Primary schools and parents want a first experiment in electrochemistry that ends in something moving. We need a wooden toy car, sold as a kit, that a child of eight or older builds and then drives with salt water. The child should see where the electricity is made and how it reaches the wheels. The car runs straight on smooth indoor floors and needs no steering.

It must use the refill sheets that our customers already buy for salt-water cells: one magnesium, one carbon, each 15 mm wide, 0.6 mm thick and 21 mm long, including a tab 6.5 mm wide and 5 mm long. A pair gives about 1 V, but only some tens of milliamperes. The cell gives off a little hydrogen, which must not collect.

The child has a table, two hands and a small screwdriver. There is no wet glue, soldering or measuring.

We are an educational toy firm with our own assembly and packing room. Within reach are workshops for moulding, turning, pressing, wirework, printing, casting, and cutting wood, card and metal, and dealers in electrical goods and small hardware.

| Target or limit | Value |
|---|---|
| Volume | 30,000 kits a year |
| Size ready to run, loose wiring apart | at most 125 × 100 × 85 mm |
| Mass, dry | at most 70 g |
| Salt water carried | at most 40 ml |
| Speed on a smooth floor, at 1 V | at least 0.3 m/s |
| Run on one filling | at least 3 minutes |
| Child's hand leaning on the car | 50 N, nothing bent |
| Bumps in the floor that it must clear | 1.5 mm |
| Toy safety | EN 71, age 8 and over |
| Parts cost per kit | about €3.50 |

The designer's answer:

**1. What one volt has to push**

At the brief's limits the car weighs 70 g dry plus 44 g of brine, or 1.12 N. Rolling resistance at an assumed 1.3 % of that is 15 mN. Steel axles of 2 mm in plain wooden holes, at a friction of 0.3 under about 1.0 N, drag 0.3 × 1.0 × 1/15 = 20 mN at the tread of a 30 mm wheel. The car needs about 35 mN.

I take 60 mA as the most the cell gives. An ordinary hobby motor typically idles above that. A type 300 motor with fine brushes, rated from 0.5 V, idles at 32 mA on 2 V. At 1 V it turns at 1,700 rpm unloaded and gives 0.13 mN m at 60 mA.

**2. One gear stage, because friction eats anything else**

- Direct drive gives 0.13/0.015 = 9 mN. The car stands still.
- A rubber band at 0.5 N a strand pulls the motor shaft with 1 N. At a friction of 0.15 on a 1 mm radius it takes 0.15 mN m, more than the motor has.
- A spur stage at 85 % efficiency needs at least 4.8:1 to push 35 mN, and at most about 8:1 to keep 0.3 m/s. One stage covers that, so a second only adds drag and parts.

I choose 50 teeth on 9, module 0.5, which is 5.56:1. The push is 0.13 × 5.56 × 0.85/0.015 = 41 mN. The gear is 25.7 mm across and clears the floor by 15 − 12.85 = 2.15 mm. The 1.5 mm bump would allow 27 mm at most. The pinion has a profile shift of +0.3 to limit undercut on so few teeth, and the gear has −0.3.

**3. Where the motor and the water go**

The motor stands above the driven axle, in view, and sinks through a window in the deck. Its can ends 1.6 mm above the axle. Slung beside the axle instead, it would hang 2.7 mm off the floor, in any spilled brine.

The brine sits in an open polypropylene portion cup, so hydrogen escapes. A cup in the middle of the wheelbase would hit the motor, so its centre is 24 mm toward the free axle. Its 52 mm base stands wholly over the 105 × 62 mm deck; its rim overhangs the deck's end by 7.5 mm. Foam tape under the cup's raised floor holds it.

**4. Contacts that stay dry and act as the switch**

Each sheet is held by its tab in a bought crocodile clip and stands in the cup. The brine stands 16 mm above the cup's foot, about 32 ml. The jaws stay 1.7 mm above it, and the sheets stand about 23 mm apart. Lifting a clip out stops the car. A moulded holder would fix the sheets more safely, but it needs another tool; the cost aim decides for the clips.

**5. A frame that sets its own gear distance**

The frame is five pieces of 2.5 mm plywood: a deck, two rails and two cross members. A separate motor bracket standing on the deck would bring the deck's thickness into the gear distance. Plywood easily varies by 0.2 mm either way, and the teeth run freely only between centres of 14.68 and 14.96 mm. So one rail rises through the deck as an upright 24 mm wide and carries both the motor and the axle holes. A single cut sets 14.9 mm. The car's weight takes up the axle play, which leaves 14.8 mm.

The deck's window is 21 mm wide and the can 24.4 mm, so the motor must enter from above. The upright's slot is therefore open at the top, and the motor's boss rests on its round bottom.

All five pieces are laser-cut. That needs no tool, and the cross members' 0.2 mm slits are too fine for a router.

**6. Axles: stiff against slippery**

A 50 N hand 9 mm from the deck's middle, toward the motor, puts 31 N on the driven axle, or 15.6 N a wheel. The tread stands 19.5 mm outside the rail's middle: 15.6 × 19.5/0.785 = 390 MPa, against 565 MPa for cold-drawn C45. Right over one axle the wire sees 25 × 19.5/0.785 = 620 MPa, and C45 would bend. At the deck's edge there, 31 mm off centre, the near wheel takes 50 × 70/78 = 45 N, and the axle sees 45 × 19.5/0.785 = 1,120 MPa. That asks for spring steel.

- 1.5 mm wire would see about 2,650 MPa at the deck's edge.
- 3 mm wire drags 30 mN, 45 mN with rolling, and stalls the car at the limits.
- 2.5 mm leaves 1 mN to spare.
- Ball bearings would cure the drag, but the cost aim rules out four of them.

I keep 2 mm wire, in a spring steel that yields at 1,300 MPa or more and drags no more than C45. It is too hard to point in a header, so its ends are ground. After nickel-plating it is baked, to drive out the hydrogen that would make it brittle.

**7. Wheels and gears that a child can fit without a ruler**

The bores of wheels, gear and pinion are 2.05 mm guides with a short tight land of 1.94 ± 0.032 mm. The widest land, 1.972 mm, still grips the thinnest wire, 1.974 mm before plating.

Each wheel goes on until the axle meets the floor of its hub. Three loose sleeves, and the gear's own long hub at the fourth place, then leave 0.4 mm at each rail. The pinion is 10 mm long, so this float never takes the gear out of mesh.

At this volume these parts are injection-moulded: polypropylene wheels, polyethylene sleeves, an acetal gear and a nylon pinion, so that unlike plastics rub. Hubs closed at the outer end cover the wire's points.

**How each piece is made**

- Deck, rails, cross members: laser-cut plywood.
- Axles: spring steel wire, straightened, cut, ground to a 0.3 mm chamfer at both ends, tumbled, plated and baked.
- Wheels, sleeves, gear, pinion: moulded, with draft where the shape allows.
- Bought: motor with 130 mm leads, two M2 × 5 motor screws, two 2 × 7 deck screws, cup, tape, clips with covers, refill sheets.
- Leads: 0.9 mm across, soldered to the clips before packing. A pinched bridge in each clip's tail takes the pull. They arch from the can's notch over the cup's rim.

**How the child builds it**

1. Push the cross members down over the rails.
2. Lay the gear on an upright sleeve and press an axle through both to the table. Take the sleeve off and pass the axle through the rails.
3. Lower the deck over the upright, gear and tabs; drive its two screws.
4. Press the pinion on the motor, lower the motor into its slot, and drive its screws while the wheels are off.
5. Pass the free axle through, add the sleeves, and press on the wheels.
6. Tape down the cup, clip in the sheets, pour the brine, and stand the sheets at opposite sides.

For service, sheets slide out of the clips. The motor lifts out after its two screws, which a slim screwdriver reaches just above the near wheel.

**Check against the brief**

- Volume: not shown; the plywood needs no tools and the plastics four moulded shapes, but the laser and moulding hours for 30,000 kits are to be worked out.
- Size: met, about 113 × 88 × 75 mm of 125 × 100 × 85 mm, with side play and the clips standing in the cup.
- Dry mass: met, 57 g of 70 g by estimate.
- Salt water: met, 32 ml of 40 ml.
- Refill sheets and hydrogen: met; the clips take the 0.6 mm tabs, and the cup is open.
- Speed: to be tested; I expect about 0.4 m/s at some 50 mA. The cell's current and the friction in wood are both assumed.
- Three minutes: not met, by estimate. The carbon's wide part is nearly all submerged, and the air in its pores, 0.14 ml at most, gives about 0.5 C; 50 mA takes 9 C. More of it must stand in the air, and the run is then to be tested.
- 50 N hand: not met, by estimate, midway at the deck's edge. By the sums the axles hold: at the deck's edge, over one axle, the wire sees 45 × 19.5/0.785 = 1,120 MPa, and it yields at 1,300 MPa or more. A built car is to be tested with 50 N over each axle in turn, at the deck's edge too, and midway, where screw slots weaken the rails; the teeth and the motor's shaft are to be checked as well, since the flexing wire presses the gear into the pinion. Midway at the edge, one rail alone would take 65 N, and the 5 mm under its slot would see 65 × 18/10.4 = 112 MPa, more than plywood bears; the rails must first be 4 mm deeper there, which brings it to 35 MPa.
- Bumps: met for those that pass between the wheels, 2.15 mm. At 60 mA the car can't start with a wheel against one; whether it must is still to be asked of the buyer. Rolling at 0.3 m/s it has the energy to rise 0.3²/(2 × 9.81) = 4.6 mm, so it should run over 1.5 mm; that is to be tried along with the speed.
- Screwdriver and hands only: to be tested with children. By estimate a wheel needs about 55 N at the middle of the tolerances and more at the tight end, and the tightest pinion about 85 N. To spare the child measuring, the tape's place and the brine's level need marks, which aren't in the model yet.
- EN 71: to be tested.
- Straight run: to be tested; the holes' play lets each axle skew by 0.2/39, or 0.3°. If the car veers, they must be tighter.
- Electricity in view: met; the clear cup, leads, motor and gears are all in the open.
- Cost: not costed; the parts are to be priced against €3.50. Plain axle holes, tool-free plywood, a stock cup and stock clips serve it.

Other weak spots: the clips stand loose, so a crash can topple them and short the cell; they need a seat at the rim. The cup's rim meets a wall before the deck does, so the deck must reach past it. The press fits relax with time, and the loosest pinion may end barely above the stalled motor's 0.8 mN m; its bore needs a narrower tolerance.

design.py (build123d, millimetres) builds the pieces and their assembly, and ends with product, the parts list, where each made piece names the folder of its shop programs. Its other words: bodies: what moves as one, the first standing still; joins: how the copies of a body hold; joints: a tree, each at 0 in the pose drawn; couples: gears, screws, belts and cables; rolls: how it runs on the floor; springs: their two ends; cables: drawn only; order: each copy with the way it comes from, and how far; show: about six seconds of the product at work; along: threaded on before the wire is fixed; prop: only held or worked on; carries: the load of its use; yearly: how many are made in a year; spec: the ratings, loads, sizes and flows of such a product; drives: what moves each axis; tools: tool points with their payload; tolerances: datums, sizes and fits that matter, by piece. Part 1 of 2:

FILE: design.py
"""Saltwater-powered plywood kit car: a magnesium-air cell in an open cup drives one axle through a spur stage."""
from functools import cache
from math import acos, atan2, cos, degrees, hypot, pi, radians, sin, sqrt, tan

from build123d import *


# ---- Plywood frame
PLY = 2.5
SLOT_PLAY = 0.2  # of every tab in its slot
DECK_L, DECK_W, DECK_R = 105, 62, 3
STUB_W, STUB_H, STUB_PITCH = 1, 0.3, 31  # left on the deck's ends by the three bridges that held it in its sheet; the beam goes round them
WHEELBASE = 72
RAIL_L, RAIL_H, RAIL_PITCH, RAIL_TAB = 104, 10, 39, 10
CROSS_L, CROSS_H, CROSS_PITCH, CROSS_TAB = 58, 10, 38, 8
FOOT_R = 1.5  # lower corners of rails and cross members
HALVING = 3  # depth of the rails' notches
FINGER_W, SLIT_W = 2.5, 0.2  # a slit each side of a cross member's notch, and as deep, leaves two spring fingers
NIB_R, NIB_AT, NIB_GAP = 1, 2.2, 2.4  # only a nib near each finger's tip grips the rail, and dents a thick one at 10 N
LEAD_IN = 0.3  # chamfer at notches, tabs and bores
AXLE_DROP = RAIL_H / 2  # from the deck's underside to the axles
AXLE_HOLE = 2.2
PILOT_W, PILOT_H = 1.4, 5  # a deck screw bites into this slot, as wide as its core so that it doesn't part the plies; it holds 30 N, and the car weighs 1 N
UPRIGHT_W, UPRIGHT_H, UPRIGHT_R, UPRIGHT_SLOT = 24, 16, 2, 7
RELIEF_L, RELIEF_W = 3, 0.5  # at both ends of the upright's slot in the deck
WINDOW_W, WINDOW_PLAY = 21, 0.5  # the motor sinks into the deck here
GEAR_SLOT_L, GEAR_SLOT_W = 27, 3.6
SCREW_HOLE = 2.2

# ---- Running gear
AXLE_D, AXLE_L, AXLE_CHAMFER = 2, 84, 0.3  # spring steel wire, which yields at 1300 MPa or more; a hand on the deck's edge, over one axle, asks 1120
GUIDE_BORE, PRESS_BORE, BORE_RAMP = 2.05, 1.94, 0.2  # wheels and gears slide on, and grip by a short tight land
PRESS_BAND, AXLE_BAND = 0.032, 0.026  # either way on a land, and under size on the wire: the widest land still grips the thinnest shaft
WHEEL_GRIP, GEAR_GRIP, PINION_GRIP = 2, 1, 1.5  # the lands are short, so that a hand can press them on
SIDE_PLAY = 0.4  # at each rail, with the wheels pushed home
SLEEVE_D, SLEEVE_COLLAR = 5, 3.5
SLEEVE_TAIL_D, SLEEVE_BORE, SLEEVE_DRAFT = 4, 2.2, 0.5  # a sleeve slips on, and its tail reaches to the wheel's hub
DRAFT = 1
WHEEL_D, WHEEL_W, WHEEL_WALL = 30, 8.5, 1.5
CROWN_Z, CROWN_DROP, SHOULDER_R, EDGE_R = 4, 0.2, 1.8, 0.9
GROOVES, GROOVE_DEPTH, GROOVE_W, GROOVE_MOUTH, GROOVE_END_D = 50, 0.3, 0.5, 0.7, 26  # two staggered rows that leave the mould sideways
RIM_D, RIM_W, RIB_H, WEB = 23.6, 1, 0.5, 1.8
SPOKES, FORK_D = 5, 10.5  # each spoke forks outside this circle
RIB_OUTLINE = [(3.3, 1.3), (10.2, 4.9)]  # half of a raised V: radius and half width, at its apex and at the rim
HEART_OUTLINE = [(4.5, 0.6), (9.9, 3.2), (10.7, 0.5), (9.8, 0.25)]  # half of the window in it
HEART_R = (0.6, 1.2)
CAP_D, CAP_H, PIP_D = 3.6, 0.2, 1.2
HUB_D, HUB_BORE_L, HUB_Z = 4.6, 6.5, 0.5  # the hub ends just inside the tyre

# ---- Spur stage, 50:9
MODULE, PRESSURE_ANGLE = 0.5, 20
GEAR_TEETH, PINION_TEETH = 50, 9
SHIFT = 0.3  # plus on the pinion, minus on the gear
THINNING = 0.07  # off each tooth, for backlash
ROOT_ROUND = 0.15  # height of the arc between two teeth
CENTRE_PLAY = (AXLE_HOLE - AXLE_D) / 2  # the car's weight takes it up in the axle holes
CENTRE_EASE = 0.05  # keeps the tips off the roots at the scatter of the cut
GEAR_D, GEAR_W = 25.7, 2
GEAR_HUB_D, GEAR_HUB_H = 4, 0.3  # on its outer face; on the inner one the hub is longer, and serves as that side's sleeve
GEAR_GRIP_AT = 1.5  # from the long hub's end
PINION_D, PINION_L = 5.7, 10
PINION_GAP = 0.6  # to the motor's boss
PINION_WEB = 1  # across its bore: the shaft's end stops on it
RATIO = GEAR_TEETH / PINION_TEETH
# On its wheels the car has 14.8 between centres, and 14.9 at most within the screws' play: the teeth run freely from 14.68 to 14.96.
CENTRES = MODULE * (GEAR_TEETH + PINION_TEETH) / 2 + CENTRE_PLAY + CENTRE_EASE

# ---- Type 300 motor: face with a 6 mm boss and two M2 threads 17 apart and 3 deep, 2 mm shaft
MOTOR_D, MOTOR_L, CAN_R = 24.4, 12.3, 0.9
BOSS_D, BOSS_H = 6, 1.2
MOTOR_PITCH, MOTOR_THREAD = 17, 2
CAN_WALL, COLLAR_D, COLLAR_L = 0.6, 3, 3  # the threads are cut in drawn collars
FACE_HOLE_D = 1.5
SHAFT_D, SHAFT_OUT = 2, 8
NOTCH_ANGLE, NOTCH_W, NOTCH_L = 60, 4.4, 2.6  # where the leads leave
BAND_L, BAND_H, BAND_RAMP = 2, 0.1, 0.8  # the can is flared round the end cover
STAKES, STAKE_W = 4, 2  # nicks in the rim that hold the end cover
REAR_BOSS_H = 0.8
DIMPLE_AT, DIMPLE, DIMPLE_DEPTH = 8, (6.4, 3), 0.3
PORT_AT, PORT, EYE_AT, EYE_ANGLE = 4.4, (3, 1.1), 6.6, -27
BUSH_D, BUSH_L, BUSH_PLAY = 4.8, 2, 0.04
MAGNET_BORE, MAGNET_Z = 18.4, (-8, -3)
CORE_D, CORE_Z, CORE_HUB_D, POLE_W, SHOE_T, SHOE_ANGLE = 17.8, (-6.4, -3.6), 4.6, 2.4, 1.1, 100
COIL_SPAN, COIL_T = (3.2, 6.3), 1.5
COMMUTATOR_D, COMMUTATOR_Z, COMMUTATOR_GAP = 3.2, (-10.4, -8.3), 0.2
WASHER_D, WASHER_T, END_PLAY = 3.6, 0.3, 0.1
CARRIER_T, POST_SPAN, POST_W = 0.8, (6, 8), 5.4
BRUSH_T, BRUSH_W, BRUSH_SPAN, BRUSH_Z = 0.15, 1, (-1.5, 9.5), -9.8

# ---- Screws
MOTOR_HEAD_D, MOTOR_HEAD_H = 3.2, 1
DECK_HEAD_D, DECK_HEAD_H, DECK_WASHER_D, DECK_WASHER_T = 3.6, 1.1, 5.2, 0.4
MOTOR_SCREW_L, DECK_SCREW_D, DECK_SCREW_L = 5, 2, 7
RECESS_W = 0.45

# ---- Cell
CUP_X, CUP_H = 24, 47
CUP_WALL = 0.4
CUP_BASE_D, CUP_DRAFT, CUP_FOOT_R = 52, 5, 3
CUP_STEP_Z, CUP_STEP = 40, 0.8  # stacking shoulder
CUP_RIM_D, CUP_LAND, CUP_BEAD = 72, 2.4, 0.3  # the flange steps down from a bead round the mouth
CUP_RECESS_D, CUP_RECESS_H = 40, 1  # raised floor
PAD_L, PAD_W = 36, 12  # double-sided tape across the deck
PAD_T = 1.5  # more than the raised floor, so that the cup always bears on it
BRINE_DEPTH, BRINE_GRAMS = 16, 36
JAW_L, TAIL_L, CLIP_W, TIP_W, CLIP_SHEET = 17, 15, 4.6, 3.6, 0.3
TIP_H, BACK_H, CHANNEL_H, BACK_R = 2.6, 4, 2.2, 1.2  # a jaw's back above the bite: at its tip, at the pin; depth of its tail
NOSE = [(1, 0), (0.4, 0.15), (0, 0.5)]  # a jaw's rounded end: how far behind the tip, and how far drawn in
EAR_L, EAR_H, INNER_EAR_D, EAR_PLAY = 8, 6, 4.4, 0.05
PIN_D, PIN_HEAD_D, PIN_HEAD_H = 1.2, 2.2, 0.9
THROAT, THROAT_H = (3.5, 8), 1.7
JAW_TEETH, JAW_TOOTH_H = 4, 0.6
SPRING_WIRE, SPRING_D, SPRING_TURNS, SPRING_PITCH, SPRING_LEG = 0.5, 2.2, 4, 0.6, 8
LEAD_GRIP_AT, LEAD_GRIP_L = 13.5, 2  # a lanced bridge in the tail is pinched onto the lead's insulation, and takes its pull
SOLDER_AT, SOLDER_D = 10, 1.8  # beyond it the lead's core is soldered to the tail
TAIL_SLOPE, JAW_OPEN = 8, 19  # the jaws open until the covers meet
COVER_L, COVER_W, COVER_H, COVER_R, COVER_START, COVER_DRAFT = 12, 6.8, 4.4, 0.5, 4, 0.5
COVER_END, COVER_HOLE = 1, 1.6  # the lead passes through its end wall
COVER_GRIP = 0.4  # the soft cover is this much smaller than the tail at its far end, and half as much at its mouth
PLATE_W, PLATE_L, PLATE_TAB_W, PLATE_TAB_L, PLATE_R = 15, 16, 6.5, 5, 1.2
PLATE_T, BITE = 0.6, 0.03  # the teeth bite into the sheet
LEAD_D = 0.9

# ---- Where things stand
AXLE_Z = WHEEL_D / 2
DECK_Z = AXLE_Z + AXLE_DROP
DECK_TOP = DECK_Z + PLY
CUP_Z = DECK_TOP + PAD_T - CUP_RECESS_H
AXLE_X = (-WHEELBASE / 2, WHEELBASE / 2)  # driven, free
RAIL_Y = (-RAIL_PITCH / 2, RAIL_PITCH / 2)
CROSS_X = (-CROSS_PITCH / 2, CROSS_PITCH / 2)
MOTOR_X, MOTOR_Y, MOTOR_Z = AXLE_X[0], RAIL_Y[0] + PLY / 2, AXLE_Z + CENTRES
WHEEL_Y = AXLE_L / 2 - HUB_BORE_L - HUB_Z
SLEEVE_Y = RAIL_PITCH / 2 + PLY / 2 + SIDE_PLAY
SLEEVE_L = WHEEL_Y + HUB_Z - SLEEVE_Y
SLEEVES = [(AXLE_X[0], 1), (AXLE_X[1], -1), (AXLE_X[1], 1)]  # axle and side
GEAR_Y = SLEEVE_L + GEAR_HUB_H + GEAR_W / 2 - AXLE_L / 2  # one sleeve's length from the axle's end
GEAR_HUB_END = GEAR_Y + SLEEVE_Y  # along the gear's own z
WHEEL_TURN = {(-1, -1): 37, (1, -1): 4, (-1, 1): 20, (1, 1): 50}
GAPE = degrees(atan2(PLATE_T / 2 - BITE, JAW_L))  # each jaw stands this far open on a sheet
CLIP_SLOPE = degrees(atan2(BACK_H - TIP_H, JAW_L))
BLACK_POSE = ((-56, -68.5), (-45, 58, -133), 25)
RED_POSE = ((-85.5, -34), (-105, 41, -72), 29.5)
# For a run each sheet is held by its tab alone, which keeps the jaws 1.7 above the brine. It stands on its whole lower edge,
# and the covers lean on the wall. The two stand at opposite sides of the cup, 23 apart, and at a friction of 0.2
# stay up to 0.1 g, where the car starts with 0.015 g. They are loose: after a crash they may have to be stood up again.
LIFT, RUN_REACH, RUN_LEAN, RUN_SKEW, RUN_RADIUS = 84, 34, 80, 20, 21.2  # a hand lifts each clip over the rim; the radius is the pin's

BASE = Align.CENTER, Align.CENTER, Align.MIN
TOP = Align.CENTER, Align.CENTER, Align.MAX
HANG = Align.CENTER, Align.MAX
STAND = Align.CENTER, Align.MIN


def polar(radius, angle):
    return radius * cos(angle), radius * sin(angle)


def corners(sketch, *points):
    return [min(sketch.vertices(), key=lambda v: hypot(v.X - x, v.Y - y)) for x, y in points]


# ================= Plywood
def make_deck():
    slot = PLY + SLOT_PLAY
    with BuildPart() as deck:
        with BuildSketch():
            RectangleRounded(DECK_L, DECK_W, DECK_R)
            with Locations((-DECK_L / 2, 0), (DECK_L / 2, -STUB_PITCH / 2), (DECK_L / 2, STUB_PITCH / 2)):
                Rectangle(2 * STUB_H, STUB_W)
            with Locations((AXLE_X[0], RAIL_Y[1]), *[(AXLE_X[1], y) for y in RAIL_Y]):
                Rectangle(RAIL_TAB + SLOT_PLAY, slot, mode=Mode.SUBTRACT)
            with GridLocations(CROSS_PITCH, RAIL_PITCH, 2, 2):
                Rectangle(slot, CROSS_TAB + SLOT_PLAY, mode=Mode.SUBTRACT)
            with Locations((MOTOR_X, RAIL_Y[0])):
                Rectangle(UPRIGHT_W + SLOT_PLAY, slot, mode=Mode.SUBTRACT)
                Rectangle(WINDOW_W, PLY / 2 + MOTOR_L + WINDOW_PLAY, align=STAND, mode=Mode.SUBTRACT)
                with GridLocations(UPRIGHT_W + SLOT_PLAY - RELIEF_L, 0, 2, 1):
                    Rectangle(RELIEF_L, slot / 2 + RELIEF_W, align=HANG, mode=Mode.SUBTRACT)
            with Locations((MOTOR_X, GEAR_Y)):
                Rectangle(GEAR_SLOT_L, GEAR_SLOT_W, mode=Mode.SUBTRACT)
            with GridLocations(0, RAIL_PITCH, 1, 2):
                Circle(SCREW_HOLE / 2, mode=Mode.SUBTRACT)
        extrude(amount=PLY)
    return deck.part


def rail_outline(tabs):
    """What both rails share; y = 0 is the edge that the deck lies on."""
    notch = PLY + SLOT_PLAY
    with BuildSketch() as rail:
        Rectangle(RAIL_L, RAIL_H, align=HANG)
        fillet(rail.vertices().group_by(Axis.Y)[0], FOOT_R)
        with Locations(*[(x, 0) for x in tabs]):
            Rectangle(RAIL_TAB, PLY, align=STAND)
        chamfer(rail.vertices().group_by(Axis.Y)[-1], LEAD_IN)
        with GridLocations(CROSS_PITCH, 0, 2, 1):
            Rectangle(notch, HALVING, align=HANG, mode=Mode.SUBTRACT)
        chamfer(corners(rail, *[(x + s * notch / 2, 0) for x in CROSS_X for s in (-1, 1)]), LEAD_IN)
        SlotOverall(2 * PILOT_H, PILOT_W, rotation=90, mode=Mode.SUBTRACT)
        with Locations(*[(x, -AXLE_DROP) for x in AXLE_X]):
            Circle(AXLE_HOLE / 2, mode=Mode.SUBTRACT)
    return rail.sketch


def make_side_rail():
    outline = rail_outline(AXLE_X)
    with BuildPart() as rail:
        extrude(outline, PLY)
    return rail.part


def make_motor_rail():
    """One cut fixes the gears' centres: the motor's boss rests on the bottom of the upright's slot, and its screws pass through round holes."""
    shared = rail_outline(AXLE_X[1:])
    with BuildPart() as rail:
        with BuildSketch() as outline:
            add(shared)
            with Locations((MOTOR_X, 0)):
                Rectangle(UPRIGHT_W, UPRIGHT_H, align=STAND)
            fillet(outline.vertices().group_by(Axis.Y)[-1], UPRIGHT_R)
            with Locations((MOTOR_X, MOTOR_Z - DECK_Z)):
                with Locations((0, -BOSS_D / 2)):
                    Circle(UPRIGHT_SLOT / 2, align=STAND, mode=Mode.SUBTRACT)
                with Locations((0, (UPRIGHT_SLOT - BOSS_D) / 2)):
                    Rectangle(UPRIGHT_SLOT, UPRIGHT_H, align=STAND, mode=Mode.SUBTRACT)
                with GridLocations(MOTOR_PITCH, 0, 2, 1):
                    Circle(SCREW_HOLE / 2, mode=Mode.SUBTRACT)
            fillet(corners(outline, *[(MOTOR_X + s * UPRIGHT_SLOT / 2, UPRIGHT_H) for s in (-1, 1)]), 2 * LEAD_IN)
        extrude(amount=PLY)
    return rail.part


def make_cross_member():
    notch, depth = PLY + SLOT_PLAY, CROSS_H - HALVING
    with BuildPart() as cross:
        with BuildSketch() as outline:
            Rectangle(CROSS_L, CROSS_H, align=HANG)
            fillet(outline.vertices().group_by(Axis.Y)[0], FOOT_R)
            with GridLocations(RAIL_PITCH, 0, 2, 1):
                Rectangle(CROSS_TAB, PLY, align=STAND)
            chamfer(outline.vertices().group_by(Axis.Y)[-1], LEAD_IN)
            with Locations(*[(y, -CROSS_H) for y in RAIL_Y]):
                Rectangle(notch, depth, align=STAND, mode=Mode.SUBTRACT)
                with GridLocations(PLY + 2 * FINGER_W, 0, 2, 1):
                    Rectangle(SLIT_W, depth, align=STAND, mode=Mode.SUBTRACT)
            fillet(corners(outline, *[(y + s * notch / 2, -CROSS_H) for y in RAIL_Y for s in (-1, 1)]), FOOT_R)
            with Locations(*[(y, NIB_AT - CROSS_H) for y in RAIL_Y]), GridLocations(NIB_GAP + 2 * NIB_R, 0, 2, 1):
                Circle(NIB_R)
        extrude(amount=PLY)
    return cross.part


# ================= Running gear
def make_axle():
    with BuildPart() as axle:
        Cylinder(AXLE_D / 2, AXLE_L)
        chamfer(axle.edges().filter_by(GeomType.CIRCLE), AXLE_CHAMFER)
    return axle.part


def make_sleeve():
    """A loose spacer between a rail and a wheel; z = 0 faces the rail."""
    lean, shoulder = tan(radians(SLEEVE_DRAFT)), SLEEVE_COLLAR + (SLEEVE_D - SLEEVE_TAIL_D) / 2
    mouth, end = (SLEEVE_BORE / 2 + SLEEVE_L * lean, 0), (SLEEVE_BORE / 2, SLEEVE_L)
    with BuildPart() as sleeve:
        with BuildSketch(Plane.XZ) as section:
            Polygon(mouth, (SLEEVE_D / 2, 0), (SLEEVE_D / 2 - SLEEVE_COLLAR * lean, SLEEVE_COLLAR), (SLEEVE_TAIL_D / 2, shoulder),
                    (SLEEVE_TAIL_D / 2 - (SLEEVE_L - shoulder) * lean, SLEEVE_L), end, align=None)
            chamfer(corners(section, mouth), LEAD_IN)
        revolve(axis=Axis.Z)
    return sleeve.part


def push_bore(mouth, length, land_at, land):
    """Half section of a bore from z = mouth upward: a lead-in, a guide, and the tight land."""
    guide, tight, end = GUIDE_BORE / 2, PRESS_BORE / 2, land_at + land
    points = [(0, 0), (guide + LEAD_IN, 0), (guide, LEAD_IN), (guide, land_at - BORE_RAMP), (tight, land_at), (tight, end)]
    if end + BORE_RAMP < length:
        points += [(guide, end + BORE_RAMP), (guide, length)]
    with BuildSketch() as outline:
        Polygon(*[(r, mouth + z) for r, z in [*points, (0, length)]], align=None)
    return Plane.XZ * outline.sketch


def tyre_outline(sunk=0):
    """Half section of the solid tyre; sunk gives the floor of its grooves."""
    r, low, high = WHEEL_D / 2 - sunk, sunk, WHEEL_W - RIB_H + CAP_H - sunk
    with BuildSketch() as outline:
        Polygon((0, low), (r - CROWN_DROP, low), (r, CROWN_Z), (r - CROWN_DROP, high), (0, high), align=None)
        fillet(corners(outline, (r, high)), SHOULDER_R - sunk)
        fillet(corners(outline, (r, low)), EDGE_R - sunk)
    return Plane.XZ * outline.sketch


@cache
def tread_grooves():
    """One groove of each row. Both open toward their own side of the crown, and lie half a pitch apart."""
    floor, grooves = tyre_outline(GROOVE_DEPTH), []
    for end, turn in ((WHEEL_W, 0), (-GROOVE_DEPTH, 180 / GROOVES)):
        with BuildPart() as groove:
            with BuildSketch(Plane.YZ.offset(GROOVE_END_D / 2)):
                Polygon((-GROOVE_W / 2, CROWN_Z), (GROOVE_W / 2, CROWN_Z), (GROOVE_MOUTH / 2, end), (-GROOVE_MOUTH / 2, end), align=None)
            extrude(amount=WHEEL_D - GROOVE_END_D, dir=(1, 0, 0))
            revolve(floor.rotate(Axis.Z, 180), Axis.Z, mode=Mode.SUBTRACT)
            if end < 0:
                Cylinder(WHEEL_D / 2 - EDGE_R, WHEEL_W, mode=Mode.SUBTRACT)
        grooves.append(groove.part.rotate(Axis.Z, turn))
    return grooves


def mirrored(half):
    return [(x, -y) for x, y in half] + half[::-1]


def make_wheel():
    """Tyre, spokes and hub in one moulding; z = 0 is the open inner side."""
    face, inside, lean = WHEEL_W - RIB_H, WHEEL_D / 2 - WHEEL_WALL, tan(radians(DRAFT))
    web, tyre, grooves = face - WEB, tyre_outline(), tread_grooves()
    bore = push_bore(HUB_Z, HUB_BORE_L, HUB_BORE_L - WHEEL_GRIP, WHEEL_GRIP)
    with BuildSketch() as heart:
        Polygon(*mirrored(HEART_OUTLINE), align=None)
        for (x, y), radius in zip(HEART_OUTLINE, HEART_R):
            fillet(corners(heart, (x, y), (x, -y)), radius)
    with BuildSketch() as rib:
        Polygon(*mirrored([*RIB_OUTLINE, (RIM_D / 2, RIM_W)]), align=None)
        fillet(rib.vertices().group_by(Axis.X)[0], HEART_R[1])
    with BuildPart() as wheel:
        revolve(tyre, Axis.Z)
        with Locations((0, 0, face)):
            Cylinder(RIM_D / 2, RIB_H, align=BASE)
        with BuildSketch(Plane.XY.offset(face)):  # the middle lies sunk between five raised Vs
            Circle(RIM_D / 2 - RIM_W)
            with PolarLocations(0, SPOKES):
                add(rib.sketch, mode=Mode.SUBTRACT)
            Circle(CAP_D / 2, mode=Mode.SUBTRACT)
        extrude(amount=RIB_H, mode=Mode.SUBTRACT)
        with Locations((0, 0, face + CAP_H)):
            Cylinder(CAP_D / 2, RIB_H, align=BASE, mode=Mode.SUBTRACT)
            Cylinder(PIP_D / 2, RIB_H - CAP_H, align=BASE)
        with BuildSketch(Plane.XZ) as hollow:
            Polygon((0, 0), (inside, 0), (inside - web * lean, web), (HUB_D / 2 + web * lean, web), (HUB_D / 2, HUB_Z), (0, HUB_Z), align=None)
            fillet(hollow.vertices().group_by(Axis.Y)[-1], EDGE_R)
        revolve(axis=Axis.Z, mode=Mode.SUBTRACT)
        revolve(bore, Axis.Z, mode=Mode.SUBTRACT)
        with BuildSketch(Plane.XY.offset(web)):  # five windows between the spokes, and five hearts in the forks
            Circle(RIM_D / 2 - RIM_W)
            Circle(FORK_D / 2, mode=Mode.SUBTRACT)
            with PolarLocations(0, SPOKES):
                add(rib.sketch, mode=Mode.SUBTRACT)
                add(heart.sketch)
        extrude(amount=WHEEL_W - web, mode=Mode.SUBTRACT)
        with PolarLocations(0, GROOVES):
            add(grooves, mode=Mode.SUBTRACT)
    return wheel.part


def toothed(teeth, shift, diameter):
    """Involute outline, with a tooth on +x."""
    alpha, pitch = radians(PRESSURE_ANGLE), MODULE * teeth / 2
    base, root, tip, step = pitch * cos(alpha), pitch - MODULE * (1.25 - shift), diameter / 2, 2 * pi / teeth
    thick = MODULE * (pi / 2 + 2 * shift * tan(alpha)) - THINNING

    def half(r):
        a = acos(min(base / r, 1))
        return thick / (2 * pitch) + tan(alpha) - alpha - (tan(a) - a)

    foot = root + ROOT_ROUND
    start = max(base, foot)
    radii = [start + (tip - start) * f for f in (0, 0.15, 0.4, 0.7, 1)]
    with BuildLine() as tooth:
        for side in (-1, 1):
            Spline(*[polar(r, side * half(r)) for r in radii])
            if foot < base:
                Line(polar(foot, side * half(base)), polar(base, side * half(base)))
        ThreePointArc(polar(tip, -half(tip)), (tip, 0), polar(tip, half(tip)))
        ThreePointArc(polar(foot, half(start)), polar(root, step / 2), polar(foot, step - half(start)))
    with BuildSketch() as outline:
        make_face([edge.rotate(Axis.Z, k * degrees(step)) for k in range(teeth) for edge in tooth.edges()])
    return outline.sketch


def make_axle_gear():
    """z = 0 is the middle of the teeth; the long hub points to -z, toward the rail."""
    top = GEAR_W / 2 + GEAR_HUB_H
    teeth, bore = toothed(GEAR_TEETH, -SHIFT, GEAR_D), push_bore(GEAR_HUB_END, top - GEAR_HUB_END, GEAR_GRIP_AT, GEAR_GRIP)
    with BuildPart() as gear:
        extrude(teeth, GEAR_W / 2, both=True)
        Cylinder(GEAR_HUB_D / 2, top, align=BASE)
        with BuildSketch(Plane.XY.offset(GEAR_HUB_END)):
            Circle(GEAR_HUB_D / 2)
        extrude(amount=-GEAR_HUB_END, taper=-DRAFT)
        fillet([e for e in gear.edges().filter_by(GeomType.CIRCLE).filter_by_position(Axis.Z, -GEAR_W, -GEAR_W / 4) if e.is_closed], GEAR_W / 4)
        revolve(bore, Axis.Z, mode=Mode.SUBTRACT)
    return gear.part


PINION_DEPTH = SHAFT_OUT - BOSS_H - PINION_GAP


def make_pinion():
    teeth, bore = toothed(PINION_TEETH, SHIFT, PINION_D), push_bore(0, PINION_DEPTH, PINION_DEPTH - PINION_GRIP, PINION_GRIP)
    with BuildPart() as pinion:
        extrude(teeth, PINION_L)
        revolve(bore, Axis.Z, mode=Mode.SUBTRACT)
        with Locations((0, 0, PINION_DEPTH + PINION_WEB)):  # cored from the outer end, for an even wall
            Cylinder(PRESS_BORE / 2, PINION_L, align=BASE, mode=Mode.SUBTRACT)
    return pinion.part


# ================= Motor, bought whole: z = 0 is its face, and the shaft points to +z
CAN_BORE = MOTOR_D - 2 * CAN_WALL
COVER_Z = CAN_WALL - MOTOR_L
FRONT_BUSH_Z = BOSS_H - CAN_WALL
REAR_BUSH_Z = COVER_Z - REAR_BOSS_H


def make_motor_can():
    with BuildPart() as can:
        Cylinder(MOTOR_D / 2, MOTOR_L, align=TOP)
        fillet(can.edges().sort_by(Axis.Z)[-1], CAN_R)
        with Locations((0, 0, BAND_L - MOTOR_L)):
            Cylinder(MOTOR_D / 2 + BAND_H, BAND_L, align=TOP)
            Cone(MOTOR_D / 2 + BAND_H, MOTOR_D / 2, BAND_RAMP, align=BASE)
        Cylinder(BOSS_D / 2, BOSS_H, align=BASE)
        fillet(can.edges().sort_by(Axis.Z)[-1], CAN_WALL)
        with Locations((0, 0, -CAN_WALL)):
            Cylinder(CAN_BORE / 2, MOTOR_L, align=TOP, mode=Mode.SUBTRACT)
        with Locations((0, 0, FRONT_BUSH_Z)):
            Cylinder(BUSH_D / 2, BUSH_L, align=TOP, mode=Mode.SUBTRACT)
        Hole(WASHER_D / 2)
        with PolarLocations(MOTOR_PITCH / 2, 2):
            Cylinder(COLLAR_D / 2, COLLAR_L, align=TOP)
            Hole(MOTOR_THREAD / 2)
        with PolarLocations(MOTOR_PITCH / 2, 6):
            Hole(FACE_HOLE_D / 2)
        with Locations(Location((0, 0, -MOTOR_L), NOTCH_ANGLE) * Pos(MOTOR_D / 2, 0)):
            Box(4 * CAN_WALL, NOTCH_W, NOTCH_L, align=BASE, mode=Mode.SUBTRACT)
        with Locations((0, 0, -MOTOR_L)), PolarLocations(MOTOR_D / 2, STAKES, NOTCH_ANGLE + 180 / STAKES):
            Box(4 * CAN_WALL, STAKE_W, CAN_WALL / 2, align=BASE, mode=Mode.SUBTRACT)
    return can.part


def make_motor_magnet():
    with BuildPart() as magnet:
        with BuildSketch(Plane.XY.offset(MAGNET_Z[0])):
            Circle(CAN_BORE / 2)
            Circle(MAGNET_BORE / 2, mode=Mode.SUBTRACT)
        extrude(amount=MAGNET_Z[1] - MAGNET_Z[0])
    return magnet.part


def make_motor_bush():
    with BuildPart() as bush:
        Cylinder(BUSH_D / 2, BUSH_L, align=BASE)
        Hole((SHAFT_D + BUSH_PLAY) / 2)
    return bush.part


def make_motor_end_cover():
    """z = 0 is its outer face; the leads leave toward +x."""
    with BuildPart() as cover:
        Cylinder(CAN_BORE / 2, CAN_WALL, align=BASE)
        Cylinder(BOSS_D / 2, REAR_BOSS_H, align=TOP)
        fillet(cover.edges().sort_by(Axis.Z)[0], CAN_WALL)
        with Locations((0, 0, CAN_WALL - REAR_BOSS_H)):
            Cylinder(BUSH_D / 2, BUSH_L, align=BASE, mode=Mode.SUBTRACT)
        with BuildSketch():
            with GridLocations(0, 2 * DIMPLE_AT, 1, 2):
                SlotOverall(*DIMPLE)
        extrude(amount=DIMPLE_DEPTH, mode=Mode.SUBTRACT)
        with BuildSketch():
            with GridLocations(0, 2 * PORT_AT, 1, 2):
                Rectangle(*PORT)
            with PolarLocations(EYE_AT, 2, EYE_ANGLE):
                Circle(FACE_HOLE_D / 2)
        extrude(amount=CAN_WALL, mode=Mode.SUBTRACT)
    return cover.part


def make_motor_brush_carrier():
    with BuildPart() as carrier:
        with BuildSketch(Plane.XY.offset(COVER_Z)):
            Circle(CAN_BORE / 2)
            Circle(BUSH_D / 2, mode=Mode.SUBTRACT)
        extrude(amount=CARRIER_T)
        with Locations((sum(POST_SPAN) / 2, 0, COVER_Z)):
            Box(POST_SPAN[1] - POST_SPAN[0], POST_W, BRUSH_Z + BRUSH_W - COVER_Z, align=BASE)
        with Locations((sum(POST_SPAN) / 2, 0, BRUSH_Z)):
            with GridLocations(0, COMMUTATOR_D + BRUSH_T, 1, 2):
                Box(POST_W, BRUSH_T, BRUSH_W, mode=Mode.SUBTRACT)
    return carrier.part


def make_motor_brush():
    with BuildPart() as brush:
        with Locations((sum(BRUSH_SPAN) / 2, 0, BRUSH_Z)):
            Box(BRUSH_SPAN[1] - BRUSH_SPAN[0], BRUSH_T, BRUSH_W)
    return brush.part


def make_motor_shaft():
    with BuildPart() as shaft:
        with Locations((0, 0, SHAFT_OUT)):
            Cylinder(SHAFT_D / 2, SHAFT_OUT - REAR_BUSH_Z - LEAD_IN, align=TOP)
        chamfer(shaft.edges().filter_by(GeomType.CIRCLE), LEAD_IN)
        with Locations((0, 0, FRONT_BUSH_Z - BUSH_L - END_PLAY)):  # thrust washer
            Cylinder(WASHER_D / 2, WASHER_T, align=TOP)
    return shaft.part


def make_motor_core():
    with BuildPart() as core:
        with BuildSketch(Plane.XY.offset(CORE_Z[0])):
            Circle(CORE_D / 2)
            Circle(CORE_D / 2 - SHOE_T, mode=Mode.SUBTRACT)
            with PolarLocations(CORE_D / 2, 3, 60):
                Rectangle(4 * SHOE_T, CORE_D * sin(radians(60 - SHOE_ANGLE / 2)), mode=Mode.SUBTRACT)
            with PolarLocations((CORE_D - SHOE_T) / 4, 3):
                Rectangle((CORE_D - SHOE_T) / 2, POLE_W)
            Circle(CORE_HUB_D / 2)
            Circle(SHAFT_D / 2, mode=Mode.SUBTRACT)
        extrude(amount=CORE_Z[1] - CORE_Z[0])
    return core.part


def make_motor_coil():
    stack = CORE_Z[1] - CORE_Z[0]
    with BuildPart() as coil:
        with BuildSketch(Plane.YZ.offset(COIL_SPAN[0])):
            with Locations((0, sum(CORE_Z) / 2)):
                RectangleRounded(POLE_W + 2 * COIL_T, stack + 2 * COIL_T, COIL_T)
                Rectangle(POLE_W, stack, mode=Mode.SUBTRACT)
        extrude(amount=COIL_SPAN[1] - COIL_SPAN[0])
    return coil.part


def make_motor_commutator():
    with BuildPart() as commutator:
        with Locations((0, 0, COMMUTATOR_Z[0])):
            Cylinder(COMMUTATOR_D / 2, CORE_Z[0] - COMMUTATOR_Z[0], align=BASE)
            with PolarLocations(COMMUTATOR_D / 2, 3):
                Box(2 * COMMUTATOR_GAP, COMMUTATOR_GAP, COMMUTATOR_Z[1] - COMMUTATOR_Z[0], align=BASE, mode=Mode.SUBTRACT)
        with Locations((0, 0, COMMUTATOR_Z[1])):  # the risers that the coils are soldered to
            Cylinder(BUSH_D / 2, WASHER_T, align=BASE)
        Cylinder(SHAFT_D / 2, MOTOR_L, align=TOP, mode=Mode.SUBTRACT)
    return commutator.part


# ================= Screws, bought: z = 0 bears on the work
def cross_recess(top, width, depth):
    with BuildPart() as recess:
        with Locations((0, 0, top)):
            Cone(RECESS_W / 2, width / 2, depth, align=TOP)
        with BuildSketch():
            Rectangle(width, RECESS_W)
            Rectangle(RECESS_W, width)
        extrude(amount=top, mode=Mode.INTERSECT)
    return recess.part


def make_motor_screw():
    recess = cross_recess(MOTOR_HEAD_H, 0.7 * MOTOR_HEAD_D, MOTOR_HEAD_H)
    with BuildPart() as screw:
        Cylinder(MOTOR_HEAD_D / 2, MOTOR_HEAD_H, align=BASE)
        fillet(screw.edges().sort_by(Axis.Z)[-1], MOTOR_HEAD_H / 2)
        Cylinder(MOTOR_THREAD / 2, MOTOR_SCREW_L, align=TOP)
        chamfer(screw.edges().sort_by(Axis.Z)[0], LEAD_IN)
        add(recess, mode=Mode.SUBTRACT)
    return screw.part


def make_deck_screw():
    recess = cross_recess(DECK_HEAD_H, 0.7 * DECK_HEAD_D, DECK_HEAD_H)
    with BuildPart() as screw:
        Cylinder(DECK_HEAD_D / 2, DECK_HEAD_H, align=BASE)
        fillet(screw.edges().sort_by(Axis.Z)[-1], DECK_HEAD_H / 2)
        Cylinder(DECK_WASHER_D / 2, DECK_WASHER_T, align=BASE)
        Cylinder(DECK_SCREW_D / 2, DECK_SCREW_L, align=TOP)
        chamfer(screw.edges().sort_by(Axis.Z)[0], 0.4 * DECK_SCREW_D)
        add(recess, mode=Mode.SUBTRACT)
    return screw.part


# ================= Cell: the cup, the clips with their covers, and the sheets are bought
def cup_side(z, inward=0):
    return CUP_BASE_D / 2 + z * tan(radians(CUP_DRAFT)) - inward


def cup_outline(w):
    """Half section of all that lies within a face w inside the cup's outer one."""
    rim, top = CUP_RIM_D / 2, CUP_H + 1
    step, brim = CUP_STEP_Z + w / 2, CUP_H - CUP_WALL + w
    floor, bead = CUP_RECESS_D / 2 + w / 4, CUP_RIM_D / 2 - CUP_LAND + w / 4
    foot, mouth = (cup_side(w, w), w), (cup_side(brim, w) + CUP_STEP, brim)
    shoulder = (cup_side(step, w), step), (cup_side(step + CUP_STEP, w) + CUP_STEP, step + CUP_STEP)
    with BuildSketch() as outline:
        Polygon((0, CUP_RECESS_H + w), (floor, CUP_RECESS_H + w), (floor + 2 * CUP_RECESS_H, w), foot, *shoulder, mouth,
                (bead, brim), (bead + 2 * CUP_BEAD, brim - CUP_BEAD), (rim, brim - CUP_BEAD), (rim, top), (0, top), align=None)
        fillet(corners(outline, foot), CUP_FOOT_R - w)
        fillet(corners(outline, mouth), CUP_STEP + w)
    return Plane.XZ * outline.sketch


def make_cup():
    section = cup_outline(0) - cup_outline(CUP_WALL)
    with BuildPart() as cup:
        revolve(section, Axis.Z)
    return cup.part


def make_brine():
    room = cup_outline(CUP_WALL)
    with BuildPart() as brine:
        revolve(room, Axis.Z)
        split(bisect_by=Plane.XY.offset(BRINE_DEPTH), keep=Keep.BOTTOM)
    return brine.part


def make_tape_pad():
    with BuildPart() as pad:
        with BuildSketch():
            Rectangle(PAD_W, PAD_L)
        extrude(amount=PAD_T)
    return pad.part


def back(x):
    return BACK_H - x * tan(radians(CLIP_SLOPE if x > 0 else TAIL_SLOPE))


def jaw(up):
    """A folded channel with a toothed edge: its pin lies along y, its tip toward +x, its back toward up * z."""
    pitch = (JAW_L - THROAT[1]) / JAW_TEETH
    places = [THROAT[1] + k * pitch / 2 for k in range(2 * JAW_TEETH + 1)]
    teeth = [(x, (JAW_L - x) * tan(radians(GAPE)) + JAW_TOOTH_H * (1 - k % 2)) for k, x in enumerate(places)]
    tail = [(x, back(x) - CHANNEL_H) for x in (-TAIL_L, -COVER_START)]
    edge = [*tail, (THROAT[0], JAW_TOOTH_H), (THROAT[0] + 1, THROAT_H), (THROAT[1] - 1, THROAT_H), *teeth]
    with BuildPart() as half:
        for wall, mode in ((0, Mode.ADD), (CLIP_SHEET, Mode.SUBTRACT)):
            sections = []
            nose = [(JAW_L - behind - wall, TIP_W - 2 * inset, inset) for behind, inset in NOSE]
            for x, width, inset in ((-TAIL_L - wall, CLIP_W, 0), (0, CLIP_W, 0), (EAR_L / 2, CLIP_W, 0), *nose):
                with BuildSketch(Plane.YZ.offset(x), mode=Mode.PRIVATE) as section:
                    with Locations((0, up * (back(x) - wall - inset))):
                        Rectangle(width - 2 * wall, 2 * BACK_H, align=HANG if up > 0 else STAND)
                    fillet(section.vertices().group_by(Axis.Y)[-1 if up > 0 else 0], BACK_R - wall)
                sections.append(section.sketch)
            loft(sections, ruled=True, mode=mode)
        with BuildSketch(Plane.XZ):
            Polygon(*[(x, up * z) for x, z in edge + [(JAW_L, 2 * BACK_H), (-TAIL_L, 2 * BACK_H)]][::up], align=None)
        extrude(amount=CLIP_W, both=True, mode=Mode.INTERSECT)
    return half.part


def in_tail(behind):
    """The lead's middle, so far behind the pin, just above the floor of the fixed half's tail."""
    return Pos(-behind, 0, -back(-behind)) * Rot(0, -TAIL_SLOPE, 0) * Pos(0, 0, CLIP_SHEET + LEAD_D / 2 + EAR_PLAY)


def make_clip_fixed_jaw():
    """The half that takes the lead, with its riveted pin and the bead of solder."""
    half, rivet = jaw(-1), CLIP_W / 2 + CLIP_SHEET + 2 * EAR_PLAY
    with BuildPart() as fixed:
        add(half)
        with BuildSketch(Plane.XZ.offset(CLIP_W / 2), Plane.XZ.offset(CLIP_SHEET - CLIP_W / 2)):
            Circle(INNER_EAR_D / 2)
        extrude(amount=-CLIP_SHEET)
        with BuildSketch(Plane.XY) as pin:
            Rectangle(PIN_D / 2, 2 * rivet, align=(Align.MIN, Align.CENTER))
            with GridLocations(0, 2 * rivet + PIN_HEAD_H, 1, 2):
                Rectangle(PIN_HEAD_D / 2, PIN_HEAD_H, align=(Align.MIN, Align.CENTER))
            fillet([v for v in pin.vertices().group_by(Axis.X)[-1] if abs(v.Y) > rivet + EAR_PLAY], 2 * CLIP_SHEET)
        revolve(axis=Axis.Y)
        with Locations(in_tail(LEAD_GRIP_AT) * Rot(0, 90, 0)):
            Cylinder((LEAD_D + CLIP_SHEET) / 2, LEAD_GRIP_L)
            Cylinder(LEAD_D / 2, LEAD_GRIP_L, mode=Mode.SUBTRACT)
        with Locations(in_tail(SOLDER_AT) * Pos(0, 0, -(LEAD_D + CLIP_SHEET) / 2)):
            Sphere(SOLDER_D / 2, arc_size1=0, align=BASE)
    return fixed.part


def make_clip_moving_jaw():
    """Its ears are joggled out over the other half."""
    half, ear = jaw(1), CLIP_W / 2 + EAR_PLAY
    with BuildPart() as moving:
        add(half)
        with BuildSketch(Plane.XZ.offset(ear), Plane.XZ.offset(CLIP_SHEET / 2 - ear)):
            with Locations((0, BACK_H - BACK_R)):
                Rectangle(EAR_L / 2, EAR_H / 2 - INNER_EAR_D / 2, align=HANG)
        extrude(amount=-CLIP_SHEET / 2)
        with Locations(Plane.XZ):
            Cylinder(INNER_EAR_D / 2 + EAR_PLAY, 2 * ear, mode=Mode.SUBTRACT)
        with BuildSketch(Plane.XZ.offset(ear + CLIP_SHEET), Plane.XZ.offset(-ear)):
            Ellipse(EAR_L / 2, EAR_H / 2)
            Circle(PIN_D / 2 + EAR_PLAY, mode=Mode.SUBTRACT)
        extrude(amount=-CLIP_SHEET)
    return moving.part


def spring_tip(up):
    """Where a leg bears on the floor of a tail; z runs along the pin."""
    lift = back(-SPRING_LEG) - CLIP_SHEET - SPRING_WIRE / 2 - SPRING_LEG * tan(radians(GAPE))
    return -SPRING_LEG, up * lift


def make_clip_spring():
    """Wound further open than it sits, so that it spreads the tails and shuts the jaws."""
    r, (x, y) = SPRING_D / 2, spring_tip(1)
    leave, leg = atan2(y, x) - acos(r / hypot(x, y)), sqrt(x * x + y * y - r * r)
    height = (SPRING_TURNS + leave / pi) * SPRING_PITCH
    coil = Helix(SPRING_PITCH, height, r, center=(0, 0, -height / 2)).edge().rotate(Axis.Z, -degrees(leave))
    with BuildPart() as spring:
        with BuildSketch(Plane(coil @ 0, z_dir=coil % 0)):
            Circle(SPRING_WIRE / 2)
        sweep(path=coil, is_frenet=True)
        for end, out in ((0, -1), (1, 1)):
            flat = Vector((coil % end).X, (coil % end).Y).normalized() * out
            with Locations(Plane(coil @ end - flat * EAR_PLAY, z_dir=flat)):
                Cylinder(0.98 * SPRING_WIRE / 2, leg + EAR_PLAY, align=BASE)
    return spring.part


def make_handle_cover():
    """A soft cap, pushed on until the tail meets its end wall; z = 0 is its mouth."""
    with BuildPart() as cover:
        with BuildSketch():
            RectangleRounded(COVER_W, COVER_H, COVER_R)
        extrude(amount=COVER_L, taper=COVER_DRAFT)
        with BuildSketch(Plane.XY.offset(COVER_L - COVER_END)):
            RectangleRounded(CLIP_W - COVER_GRIP, CHANNEL_H - COVER_GRIP, LEAD_IN)
        extrude(amount=COVER_END - COVER_L, taper=-COVER_DRAFT, mode=Mode.SUBTRACT)
        Hole(COVER_HOLE / 2)
    return cover.part


def make_electrode():
    """The refill sheet of salt-water cells, in magnesium or carbon: x = 0 is its far end, and its tab lies along -x."""
    with BuildPart() as plate:
        with BuildSketch() as outline:
            with Locations((0, -PLATE_TAB_W / 2)):
                Rectangle(PLATE_L, PLATE_W, align=(Align.MAX, Align.MIN))
                Rectangle(PLATE_L + PLATE_TAB_L, PLATE_TAB_W, align=(Align.MAX, Align.MIN))
            fillet(outline.vertices(), PLATE_R)
        extrude(amount=PLATE_T / 2, both=True)
    return plate.part


# ================= Placing
def across(x, y, z, turn=0, side=-1):
    """A piece's z points across the car, to that side."""
    return Location((x, y, z), (-90 * side, 0, 0)) * Rot(0, 0, turn)


def leaning(pose):
    """The places of a clip's two halves, and of the sheet between them."""
    (x, y), (heading, lean, roll), reach = pose
    turn = Rot(0, 0, heading) * Rot(0, lean, 0) * Rot(roll, 0, 0)
    rise = (turn * Pos(0, 0, 1)).position.Z
    corner = (turn * Pos(reach - PLATE_R, PLATE_W - PLATE_TAB_W / 2 - PLATE_R, 0)).position
    pin = Pos(x, y, PLATE_R * sqrt(1 - rise ** 2) + abs(rise) * PLATE_T / 2) * Pos(-corner) * turn
    return pin * Rot(0, GAPE, 0), pin * Rot(0, -GAPE, 0), pin * Pos(reach, 0, 0)


def standing(side):
    """The place of a sheet that stands in the cup at that side of the car, with its wide part toward +x."""
    lean = radians(RUN_LEAN)
    height = CUP_Z + CUP_RECESS_H + CUP_WALL + RUN_REACH * sin(lean) + PLATE_T / 2 * cos(lean)
    turn = Rot(0, 0, -side * (90 + RUN_SKEW)) * Rot(0, RUN_LEAN, 0) * Rot(90 - 90 * side, 0, 0)
    return Pos(CUP_X, side * RUN_RADIUS, height) * turn * Pos(RUN_REACH, 0, 0)


def carried(start, end):
    """The centre, axis and angle of the turn, and the rise, that take a piece from one place to another."""
    move = end * start.inverse()
    pairs = [(Vector(e), (move * Pos(e)).position - move.position) for e in ((1, 0, 0), (0, 1, 0), (0, 0, 1))]
    axis = sum((a.cross(b) for a, b in pairs), Vector()).normalized()
    angle = acos((sum(a.dot(b) for a, b in pairs) - 1) / 2)
    rise = move.position.dot(axis) / axis.Z
    shift = move.position - Vector(0, 0, rise)
    return (shift + axis.cross(shift) / tan(angle / 2)) / 2, axis, round(degrees(angle), 2), round(rise, 2)


def on_tail(up):
    start = Pos(-COVER_START, 0, up * (back(-COVER_START) - CHANNEL_H / 2))
    return start * Rot(0, up * TAIL_SLOPE - 90, 0) * Rot(0, 0, 90)

MOTOR = across(MOTOR_X, MOTOR_Y, MOTOR_Z)
MOTOR_BACK = MOTOR * Rot(0, 0, NOTCH_ANGLE)
BLACK_FIXED, BLACK_MOVING, BLACK_SHEET = leaning(BLACK_POSE)
RED_FIXED, RED_MOVING, RED_SHEET = leaning(RED_POSE)
BLACK_DRAW, RED_DRAW = RUN_REACH - BLACK_POSE[2], RUN_REACH - RED_POSE[2]  # so far each sheet is drawn out, to its tab
*BLACK_PIVOT, BLACK_SWING, BLACK_DIP = carried(BLACK_SHEET * Pos(BLACK_DRAW, 0, 0), standing(-1))
*RED_PIVOT, RED_SWING, RED_DIP = carried(RED_SHEET * Pos(RED_DRAW, 0, 0), standing(1))

if __name__ == "__main__":
    wheel, sleeve, axle, cross = make_wheel(), make_sleeve(), make_axle(), make_cross_member()
    bush, brush, coil = make_motor_bush(), make_motor_brush(), make_motor_coil()
    fixed_jaw, moving_jaw, spring, cover = make_clip_fixed_jaw(), make_clip_moving_jaw(), make_clip_spring(), make_handle_cover()
    motor_screw, deck_screw, electrode = make_motor_screw(), make_deck_screw(), make_electrode()
    assembly = Compound(children=[
        Location((0, 0, DECK_Z)) * make_deck(),  # Deck-1
        across(0, RAIL_Y[0] + PLY / 2, DECK_Z) * make_motor_rail(),  # Motor rail-1
        across(0, RAIL_Y[1] + PLY / 2, DECK_Z) * make_side_rail(),  # Side rail-1
        *[Location((x - PLY / 2, 0, DECK_Z), (90, 90, 0)) * cross for x in CROSS_X],  # Cross member
        *[Location((0, y, DECK_TOP), 25) * deck_screw for y in RAIL_Y],  # Deck screw
        *[across(x, 0, AXLE_Z) * axle for x in AXLE_X],  # Axle
        *[across(x, side * SLEEVE_Y, AXLE_Z, 0, side) * sleeve for x, side in SLEEVES],  # Sleeve
        *[across(end * WHEELBASE / 2, side * WHEEL_Y, AXLE_Z, WHEEL_TURN[end, side], side) * wheel for end in (-1, 1) for side in (-1, 1)],  # Wheel
        across(AXLE_X[0], GEAR_Y, AXLE_Z, 90) * make_axle_gear(),  # Axle gear-1
        MOTOR * Location((0, 0, BOSS_H + PINION_GAP), 90) * make_pinion(),  # Pinion-1
        MOTOR * make_motor_can(),  # Motor can-1
        MOTOR * make_motor_magnet(),  # Motor magnet-1
        *[MOTOR * Pos(0, 0, z) * bush for z in (FRONT_BUSH_Z - BUSH_L, REAR_BUSH_Z)],  # Motor bush
        MOTOR_BACK * Pos(0, 0, -MOTOR_L) * make_motor_end_cover(),  # Motor end cover-1
        MOTOR_BACK * make_motor_brush_carrier(),  # Motor brush carrier-1
        *[MOTOR_BACK * Pos(0, side * (COMMUTATOR_D + BRUSH_T) / 2, 0) * brush for side in (-1, 1)],  # Motor brush
        MOTOR * make_motor_shaft(),  # Motor shaft-1
        MOTOR * make_motor_core(),  # Motor core-1
        *[MOTOR * Rot(0, 0, 120 * k) * coil for k in range(3)],  # Motor coil
        MOTOR * make_motor_commutator(),  # Motor commutator-1
        *[MOTOR * Location((side * MOTOR_PITCH / 2, 0, PLY), 30) * motor_screw for side in (-1, 1)],  # Motor screw
        Location((CUP_X, 0, DECK_TOP)) * make_tape_pad(),  # Tape pad-1
        Location((CUP_X, 0, CUP_Z)) * make_cup(),  # Cup-1
        Location((CUP_X, 0, CUP_Z)) * make_brine(),  # Brine-1
        *[place * fixed_jaw for place in (BLACK_FIXED, RED_FIXED)],  # Clip fixed jaw
        *[place * moving_jaw for place in (BLACK_MOVING, RED_MOVING)],  # Clip moving jaw
        *[place * Rot(0, -GAPE, 0) * Rot(90, 0, 0) * spring for place in (BLACK_FIXED, RED_FIXED)],  # Clip spring
        *[place * cover for place in (BLACK_FIXED * on_tail(-1), BLACK_MOVING * on_tail(1))],  # Black cover
        *[place * cover for place in (RED_FIXED * on_tail(-1), RED_MOVING * on_tail(1))],  # Red cover
        BLACK_SHEET * electrode,  # Anode-1
        RED_SHEET * electrode,  # Cathode-1
    ])


def at(place, x=0, y=0, z=0):
    return [round(v, 2) for v in (place * Pos(x, y, z)).position]


def way(place, x=0, y=0, z=0):
    return [round(v, 4) for v in (place * Pos(x, y, z)).position - place.position]


MOTOR_NAME = "small brushed DC motor 300, 0.5 to 4 V, 3500 rpm and 32 mA at 2 V, with 130 mm leads"
CLIP_NAME = "crocodile clip 32 mm with PVC handle covers, opens 6 mm, 3 A"
STATOR = ["Motor can-1", "Motor magnet-1", "Motor bush-1", "Motor bush-2", "Motor end cover-1", "Motor brush carrier-1", "Motor brush-1", "Motor brush-2"]
ROTOR = ["Motor shaft-1", "Motor core-1", "Motor coil-1", "Motor coil-2", "Motor coil-3", "Motor commutator-1"]
# At the cell's 1 V the motor idles at 1700 rpm, and gives 0.13 mN m at 60 mA and 0.8 mN m stalled.
# At 60 mA the tyres push with 41 mN against 28 mN of drag; the car settles at about 0.4 m/s and 50 mA.
MOTOR_RPM, MOTOR_RATED, MOTOR_STALL, EFFICIENCY = 1700, 0.00013, 0.0008, 0.85
PAYLOAD = 41  # grams in the cup: the brine, and both clips with their sheets
HAND = 50  # newtons: a child leans on the deck
UP, NEAR, FAR = [0, 0, 1], [0, -1, 0], [0, 1, 0]


def clip_joints(colour, k, sheet, draw, pivot, swing, half, plate):
    centre, about = ([round(v, 4) for v in vector] for vector in pivot)
    return [{"name": f"{colour} clip", "type": "turn-slide", "on": "frame", "moves": f"{colour} clip", "at": centre, "axis": UP, "about": about,
             "range": {"slide": [0, LIFT], "turn": [0, swing]}, "after": {f"{colour} clip.slide": LIFT}, "loose": True},
            {"name": f"{colour} jaw", "type": "hinge", "on": f"{colour} clip", "moves": f"{colour} jaw", "at": at(half), "axis": way(half, y=-1),
             "range": [0, JAW_OPEN], "holds_by": [f"Clip moving jaw-{k}", f"Clip fixed jaw-{k}"]},  # its own spring shuts it, on the sheet between the jaws
            {"name": sheet.lower(), "type": "slide", "on": f"{colour} clip", "moves": sheet.lower(), "at": at(plate), "axis": way(plate, 1),
             "range": [0, draw + JAW_L + PLATE_L + PLATE_TAB_L - RUN_REACH], "loose": True, "holds_by": [f"Clip moving jaw-{k}", f"{sheet}-1"]}]


def clip_steps(colour, k, sheet, plate):
    """The clips are on the leads when the kit is packed: each lead is threaded through a cover, gripped and soldered, and the cover is pushed back."""
    steps = [{"put": [f"Clip fixed jaw-{k}", f"Clip moving jaw-{k}", f"Clip spring-{k}", f"{colour} cover-1", f"{colour} cover-2"]},
             {"put": [f"{sheet}-1"], "from": way(plate, 1), "travel": 16}]
    return [{"group": f"{colour} clip", "steps": steps}, {"put": [f"@{colour} clip"], "from": UP, "travel": 20}]


def clip_spring(colour, k, half):
    middle, side = half * Rot(0, -GAPE, 0), (SPRING_TURNS + 0.4) * SPRING_PITCH / 2
    (x, low), (_, high) = spring_tip(-1), spring_tip(1)
    return {"copy": f"Clip spring-{k}", "from": [f"{colour} clip", at(middle, x, side, low)], "to": [f"{colour} jaw", at(middle, x, -side, high)]}


def tight_land(z):
    """Each land is checked with pin gauges."""
    return {"features": [{"at": [0, 0, round(z, 2)], "d": PRESS_BORE, "size": [-PRESS_BAND, PRESS_BAND]}]}


def lead(clip, side, half, arch):
    """From a brush's tail, out through the can's notch, over the arch, and down through the cover and the tail's bridge to the solder."""
    tail, out = half * on_tail(-1), way(MOTOR_BACK, 1)
    down = way(tail, z=-1)
    return [["frame", at(MOTOR_BACK, BRUSH_SPAN[1], side * (COMMUTATOR_D - LEAD_D) / 2, BRUSH_Z), out],
            ["frame", at(MOTOR_BACK, MOTOR_D / 2, side * 0.6 * LEAD_D, BRUSH_Z - LEAD_D / 2), out],
            *[[body, *point] for body, point in zip(("frame", "frame", clip), arch)],
            [clip, at(tail, z=COVER_L), down], [clip, at(half * in_tail(LEAD_GRIP_AT)), down], [clip, at(half * in_tail(SOLDER_AT + SOLDER_D / 3)), down]]


# Both leads are 130 long: they arch over the floor, reach a clip that is lifted over the cup, and clear its rim.
BLACK_ARCH = [([-24.5, -13, 49], [0.4, -0.6, 0.7]), ([-20.5, -28, 66.5], [-0.4, -0.5, 0.8]), ([-61.5, -52.5, 53.5], [-0.2, -0.2, -1])]
RED_ARCH = [([-27.5, -12, 51.5], [0, -0.5, 0.9]), ([-30.5, -23, 66.5], [-0.2, -0.5, 0.8]), ([-81, -3.5, 49], [-0.3, 0.2, -0.9])]

product = {
    "name": "Saltwater-powered plywood kit car",
    "yearly": 30000,
    "pieces": {
        "Deck": {"folder": "deck", "material": "plywood", "finish": "plywood"},
        "Motor rail": {"folder": "motor_rail", "material": "plywood", "finish": "plywood"},
        "Side rail": {"folder": "side_rail", "material": "plywood", "finish": "plywood"},
        "Cross member": {"folder": "cross_member", "material": "plywood", "finish": "plywood"},
        "Axle": {"folder": "axle", "material": "spring steel", "finish": "nickel"},
        "Sleeve": {"folder": "sleeve", "material": "HDPE", "finish": "#f4601c plastic"},
        "Wheel": {"folder": "wheel", "material": "PP", "finish": "#28282a plastic"},
        "Axle gear": {"folder": "axle_gear", "material": "acetal (POM)", "finish": "#ff8200 plastic"},
        "Pinion": {"folder": "pinion", "material": "PA6", "finish": "#ff8200 plastic"},
        "Cup": {"bought": "thermoformed portion cup 110 ml, rim 72, 47 high", "material": "PP", "finish": "clear", "grams": 4.1},
        "Tape pad": {"bought": "double-sided PE foam tape 12 x 1.5, 36 long, with rubber adhesive for polypropylene", "material": "foam", "finish": "#9db0b8 plastic", "grams": 0.1},
        "Brine": {"bought": "salt water, 15 %", "material": "water", "finish": "#dcebea plastic", "grams": BRINE_GRAMS, "prop": True},
        "Anode": {"bought": "magnesium anode sheet for salt-water cells 15 x 21 x 0.6", "material": "magnesium AZ31", "finish": "magnesium", "grams": 0.3},
        "Cathode": {"bought": "carbon air-cathode sheet for salt-water cells 15 x 21 x 0.6", "material": "carbon on nickel mesh", "finish": "#222222 plastic", "grams": 0.3},
        "Clip fixed jaw": {"bought": CLIP_NAME, "material": "mild steel, nickel-plated", "finish": "nickel", "grams": 0.8},
        "Clip moving jaw": {"bought": CLIP_NAME, "material": "mild steel, nickel-plated", "finish": "nickel", "grams": 0.75},
        "Clip spring": {"bought": CLIP_NAME, "material": "spring steel", "finish": "steel", "grams": 0.07},
        "Black cover": {"bought": CLIP_NAME, "material": "TPE", "finish": "#303032 plastic", "grams": 0.3},
        "Red cover": {"bought": CLIP_NAME, "material": "TPE", "finish": "#e62814 plastic", "grams": 0.3},
        "Motor can": {"bought": MOTOR_NAME, "material": "steel", "finish": "zinc steel", "grams": 6.3,
                      "threads": [{"male": False, "d": MOTOR_THREAD, "pitch": 0.4, "from": [s * MOTOR_PITCH / 2, 0, 0], "to": [s * MOTOR_PITCH / 2, 0, -COLLAR_L]} for s in (-1, 1)]},
        "Motor magnet": {"bought": MOTOR_NAME, "material": "ferrite", "finish": "#38383c plastic", "grams": 3.8},
        "Motor bush": {"bought": MOTOR_NAME, "material": "sintered bronze", "finish": "bronze", "grams": 0.2},
        "Motor end cover": {"bought": MOTOR_NAME, "material": "steel", "finish": "steel", "grams": 1.9},
        "Motor brush carrier": {"bought": MOTOR_NAME, "material": "PA6", "finish": "black plastic", "grams": 0.4},
        "Motor brush": {"bought": MOTOR_NAME, "material": "phosphor bronze", "finish": "bronze", "grams": 0.014},
        "Motor shaft": {"bought": MOTOR_NAME, "material": "steel", "finish": "steel", "grams": 0.5},
        "Motor core": {"bought": MOTOR_NAME, "material": "electrical steel", "finish": "steel", "grams": 2.2},
        "Motor coil": {"bought": MOTOR_NAME, "material": "copper", "finish": "copper", "grams": 0.6},
        "Motor commutator": {"bought": MOTOR_NAME, "material": "copper", "finish": "copper", "grams": 0.1},
        "Motor screw": {"bought": "cross-recessed pan head micro screw M2 x 5, head 3.2, with locking patch", "material": "steel", "finish": "nickel", "grams": 0.16,
                        "threads": [{"male": True, "d": MOTOR_THREAD, "pitch": 0.4, "from": [0, 0, 0], "to": [0, 0, -MOTOR_SCREW_L]}]},
        "Deck screw": {"bought": "cross-recessed washer head tapping screw 2 x 7, head 5.2", "material": "steel", "finish": "zinc steel", "grams": 0.2,
                       "threads": [{"male": True, "d": DECK_SCREW_D, "pitch": -0.8, "from": [0, 0, 0], "to": [0, 0, -DECK_SCREW_L]}]},
    },
    "tolerances": {
        "Wheel": tight_land(HUB_Z + HUB_BORE_L - WHEEL_GRIP / 2),
        "Axle gear": tight_land(GEAR_HUB_END + GEAR_GRIP_AT + GEAR_GRIP / 2),
        "Pinion": tight_land(PINION_DEPTH - PINION_GRIP / 2),
        "Axle": {"features": [{"at": [0, 0, 0], "d": AXLE_D, "size": [-AXLE_BAND, 0]}]},  # before plating
    },
    "bodies": {
        "frame": ["Deck-1"],
        "driven axle": ["Axle-1", "Sleeve-1", "Wheel-1", "Wheel-2", "Axle gear-1"],
        "free axle": ["Axle-2", "Sleeve-2", "Sleeve-3", "Wheel-3", "Wheel-4"],
        "rotor": ROTOR + ["Pinion-1"],
        "black clip": ["Clip fixed jaw-1", "Clip spring-1", "Black cover-1"],
        "anode": ["Anode-1"],
        "black jaw": ["Clip moving jaw-1", "Black cover-2"],
        "red clip": ["Clip fixed jaw-2", "Clip spring-2", "Red cover-1"],
        "cathode": ["Cathode-1"],
        "red jaw": ["Clip moving jaw-2", "Red cover-2"],
    },
    "joins": [
        *[[f"Axle-{(k + 1) // 2}", f"Wheel-{k}", "press"] for k in (1, 2, 3, 4)],
        ["Axle-1", "Axle gear-1", "press"],
        ["Motor shaft-1", "Pinion-1", "press"],
        ["Tape pad-1", "Deck-1", "glue"],  # both faces of the tape are self-adhesive
        ["Tape pad-1", "Cup-1", "glue"],
        ["Brine-1", "Cup-1", "rests"],
        ["Black cover-1", "Clip fixed jaw-1", "press"],
        ["Black cover-2", "Clip moving jaw-1", "press"],
        ["Red cover-1", "Clip fixed jaw-2", "press"],
        ["Red cover-2", "Clip moving jaw-2", "press"],
    ],
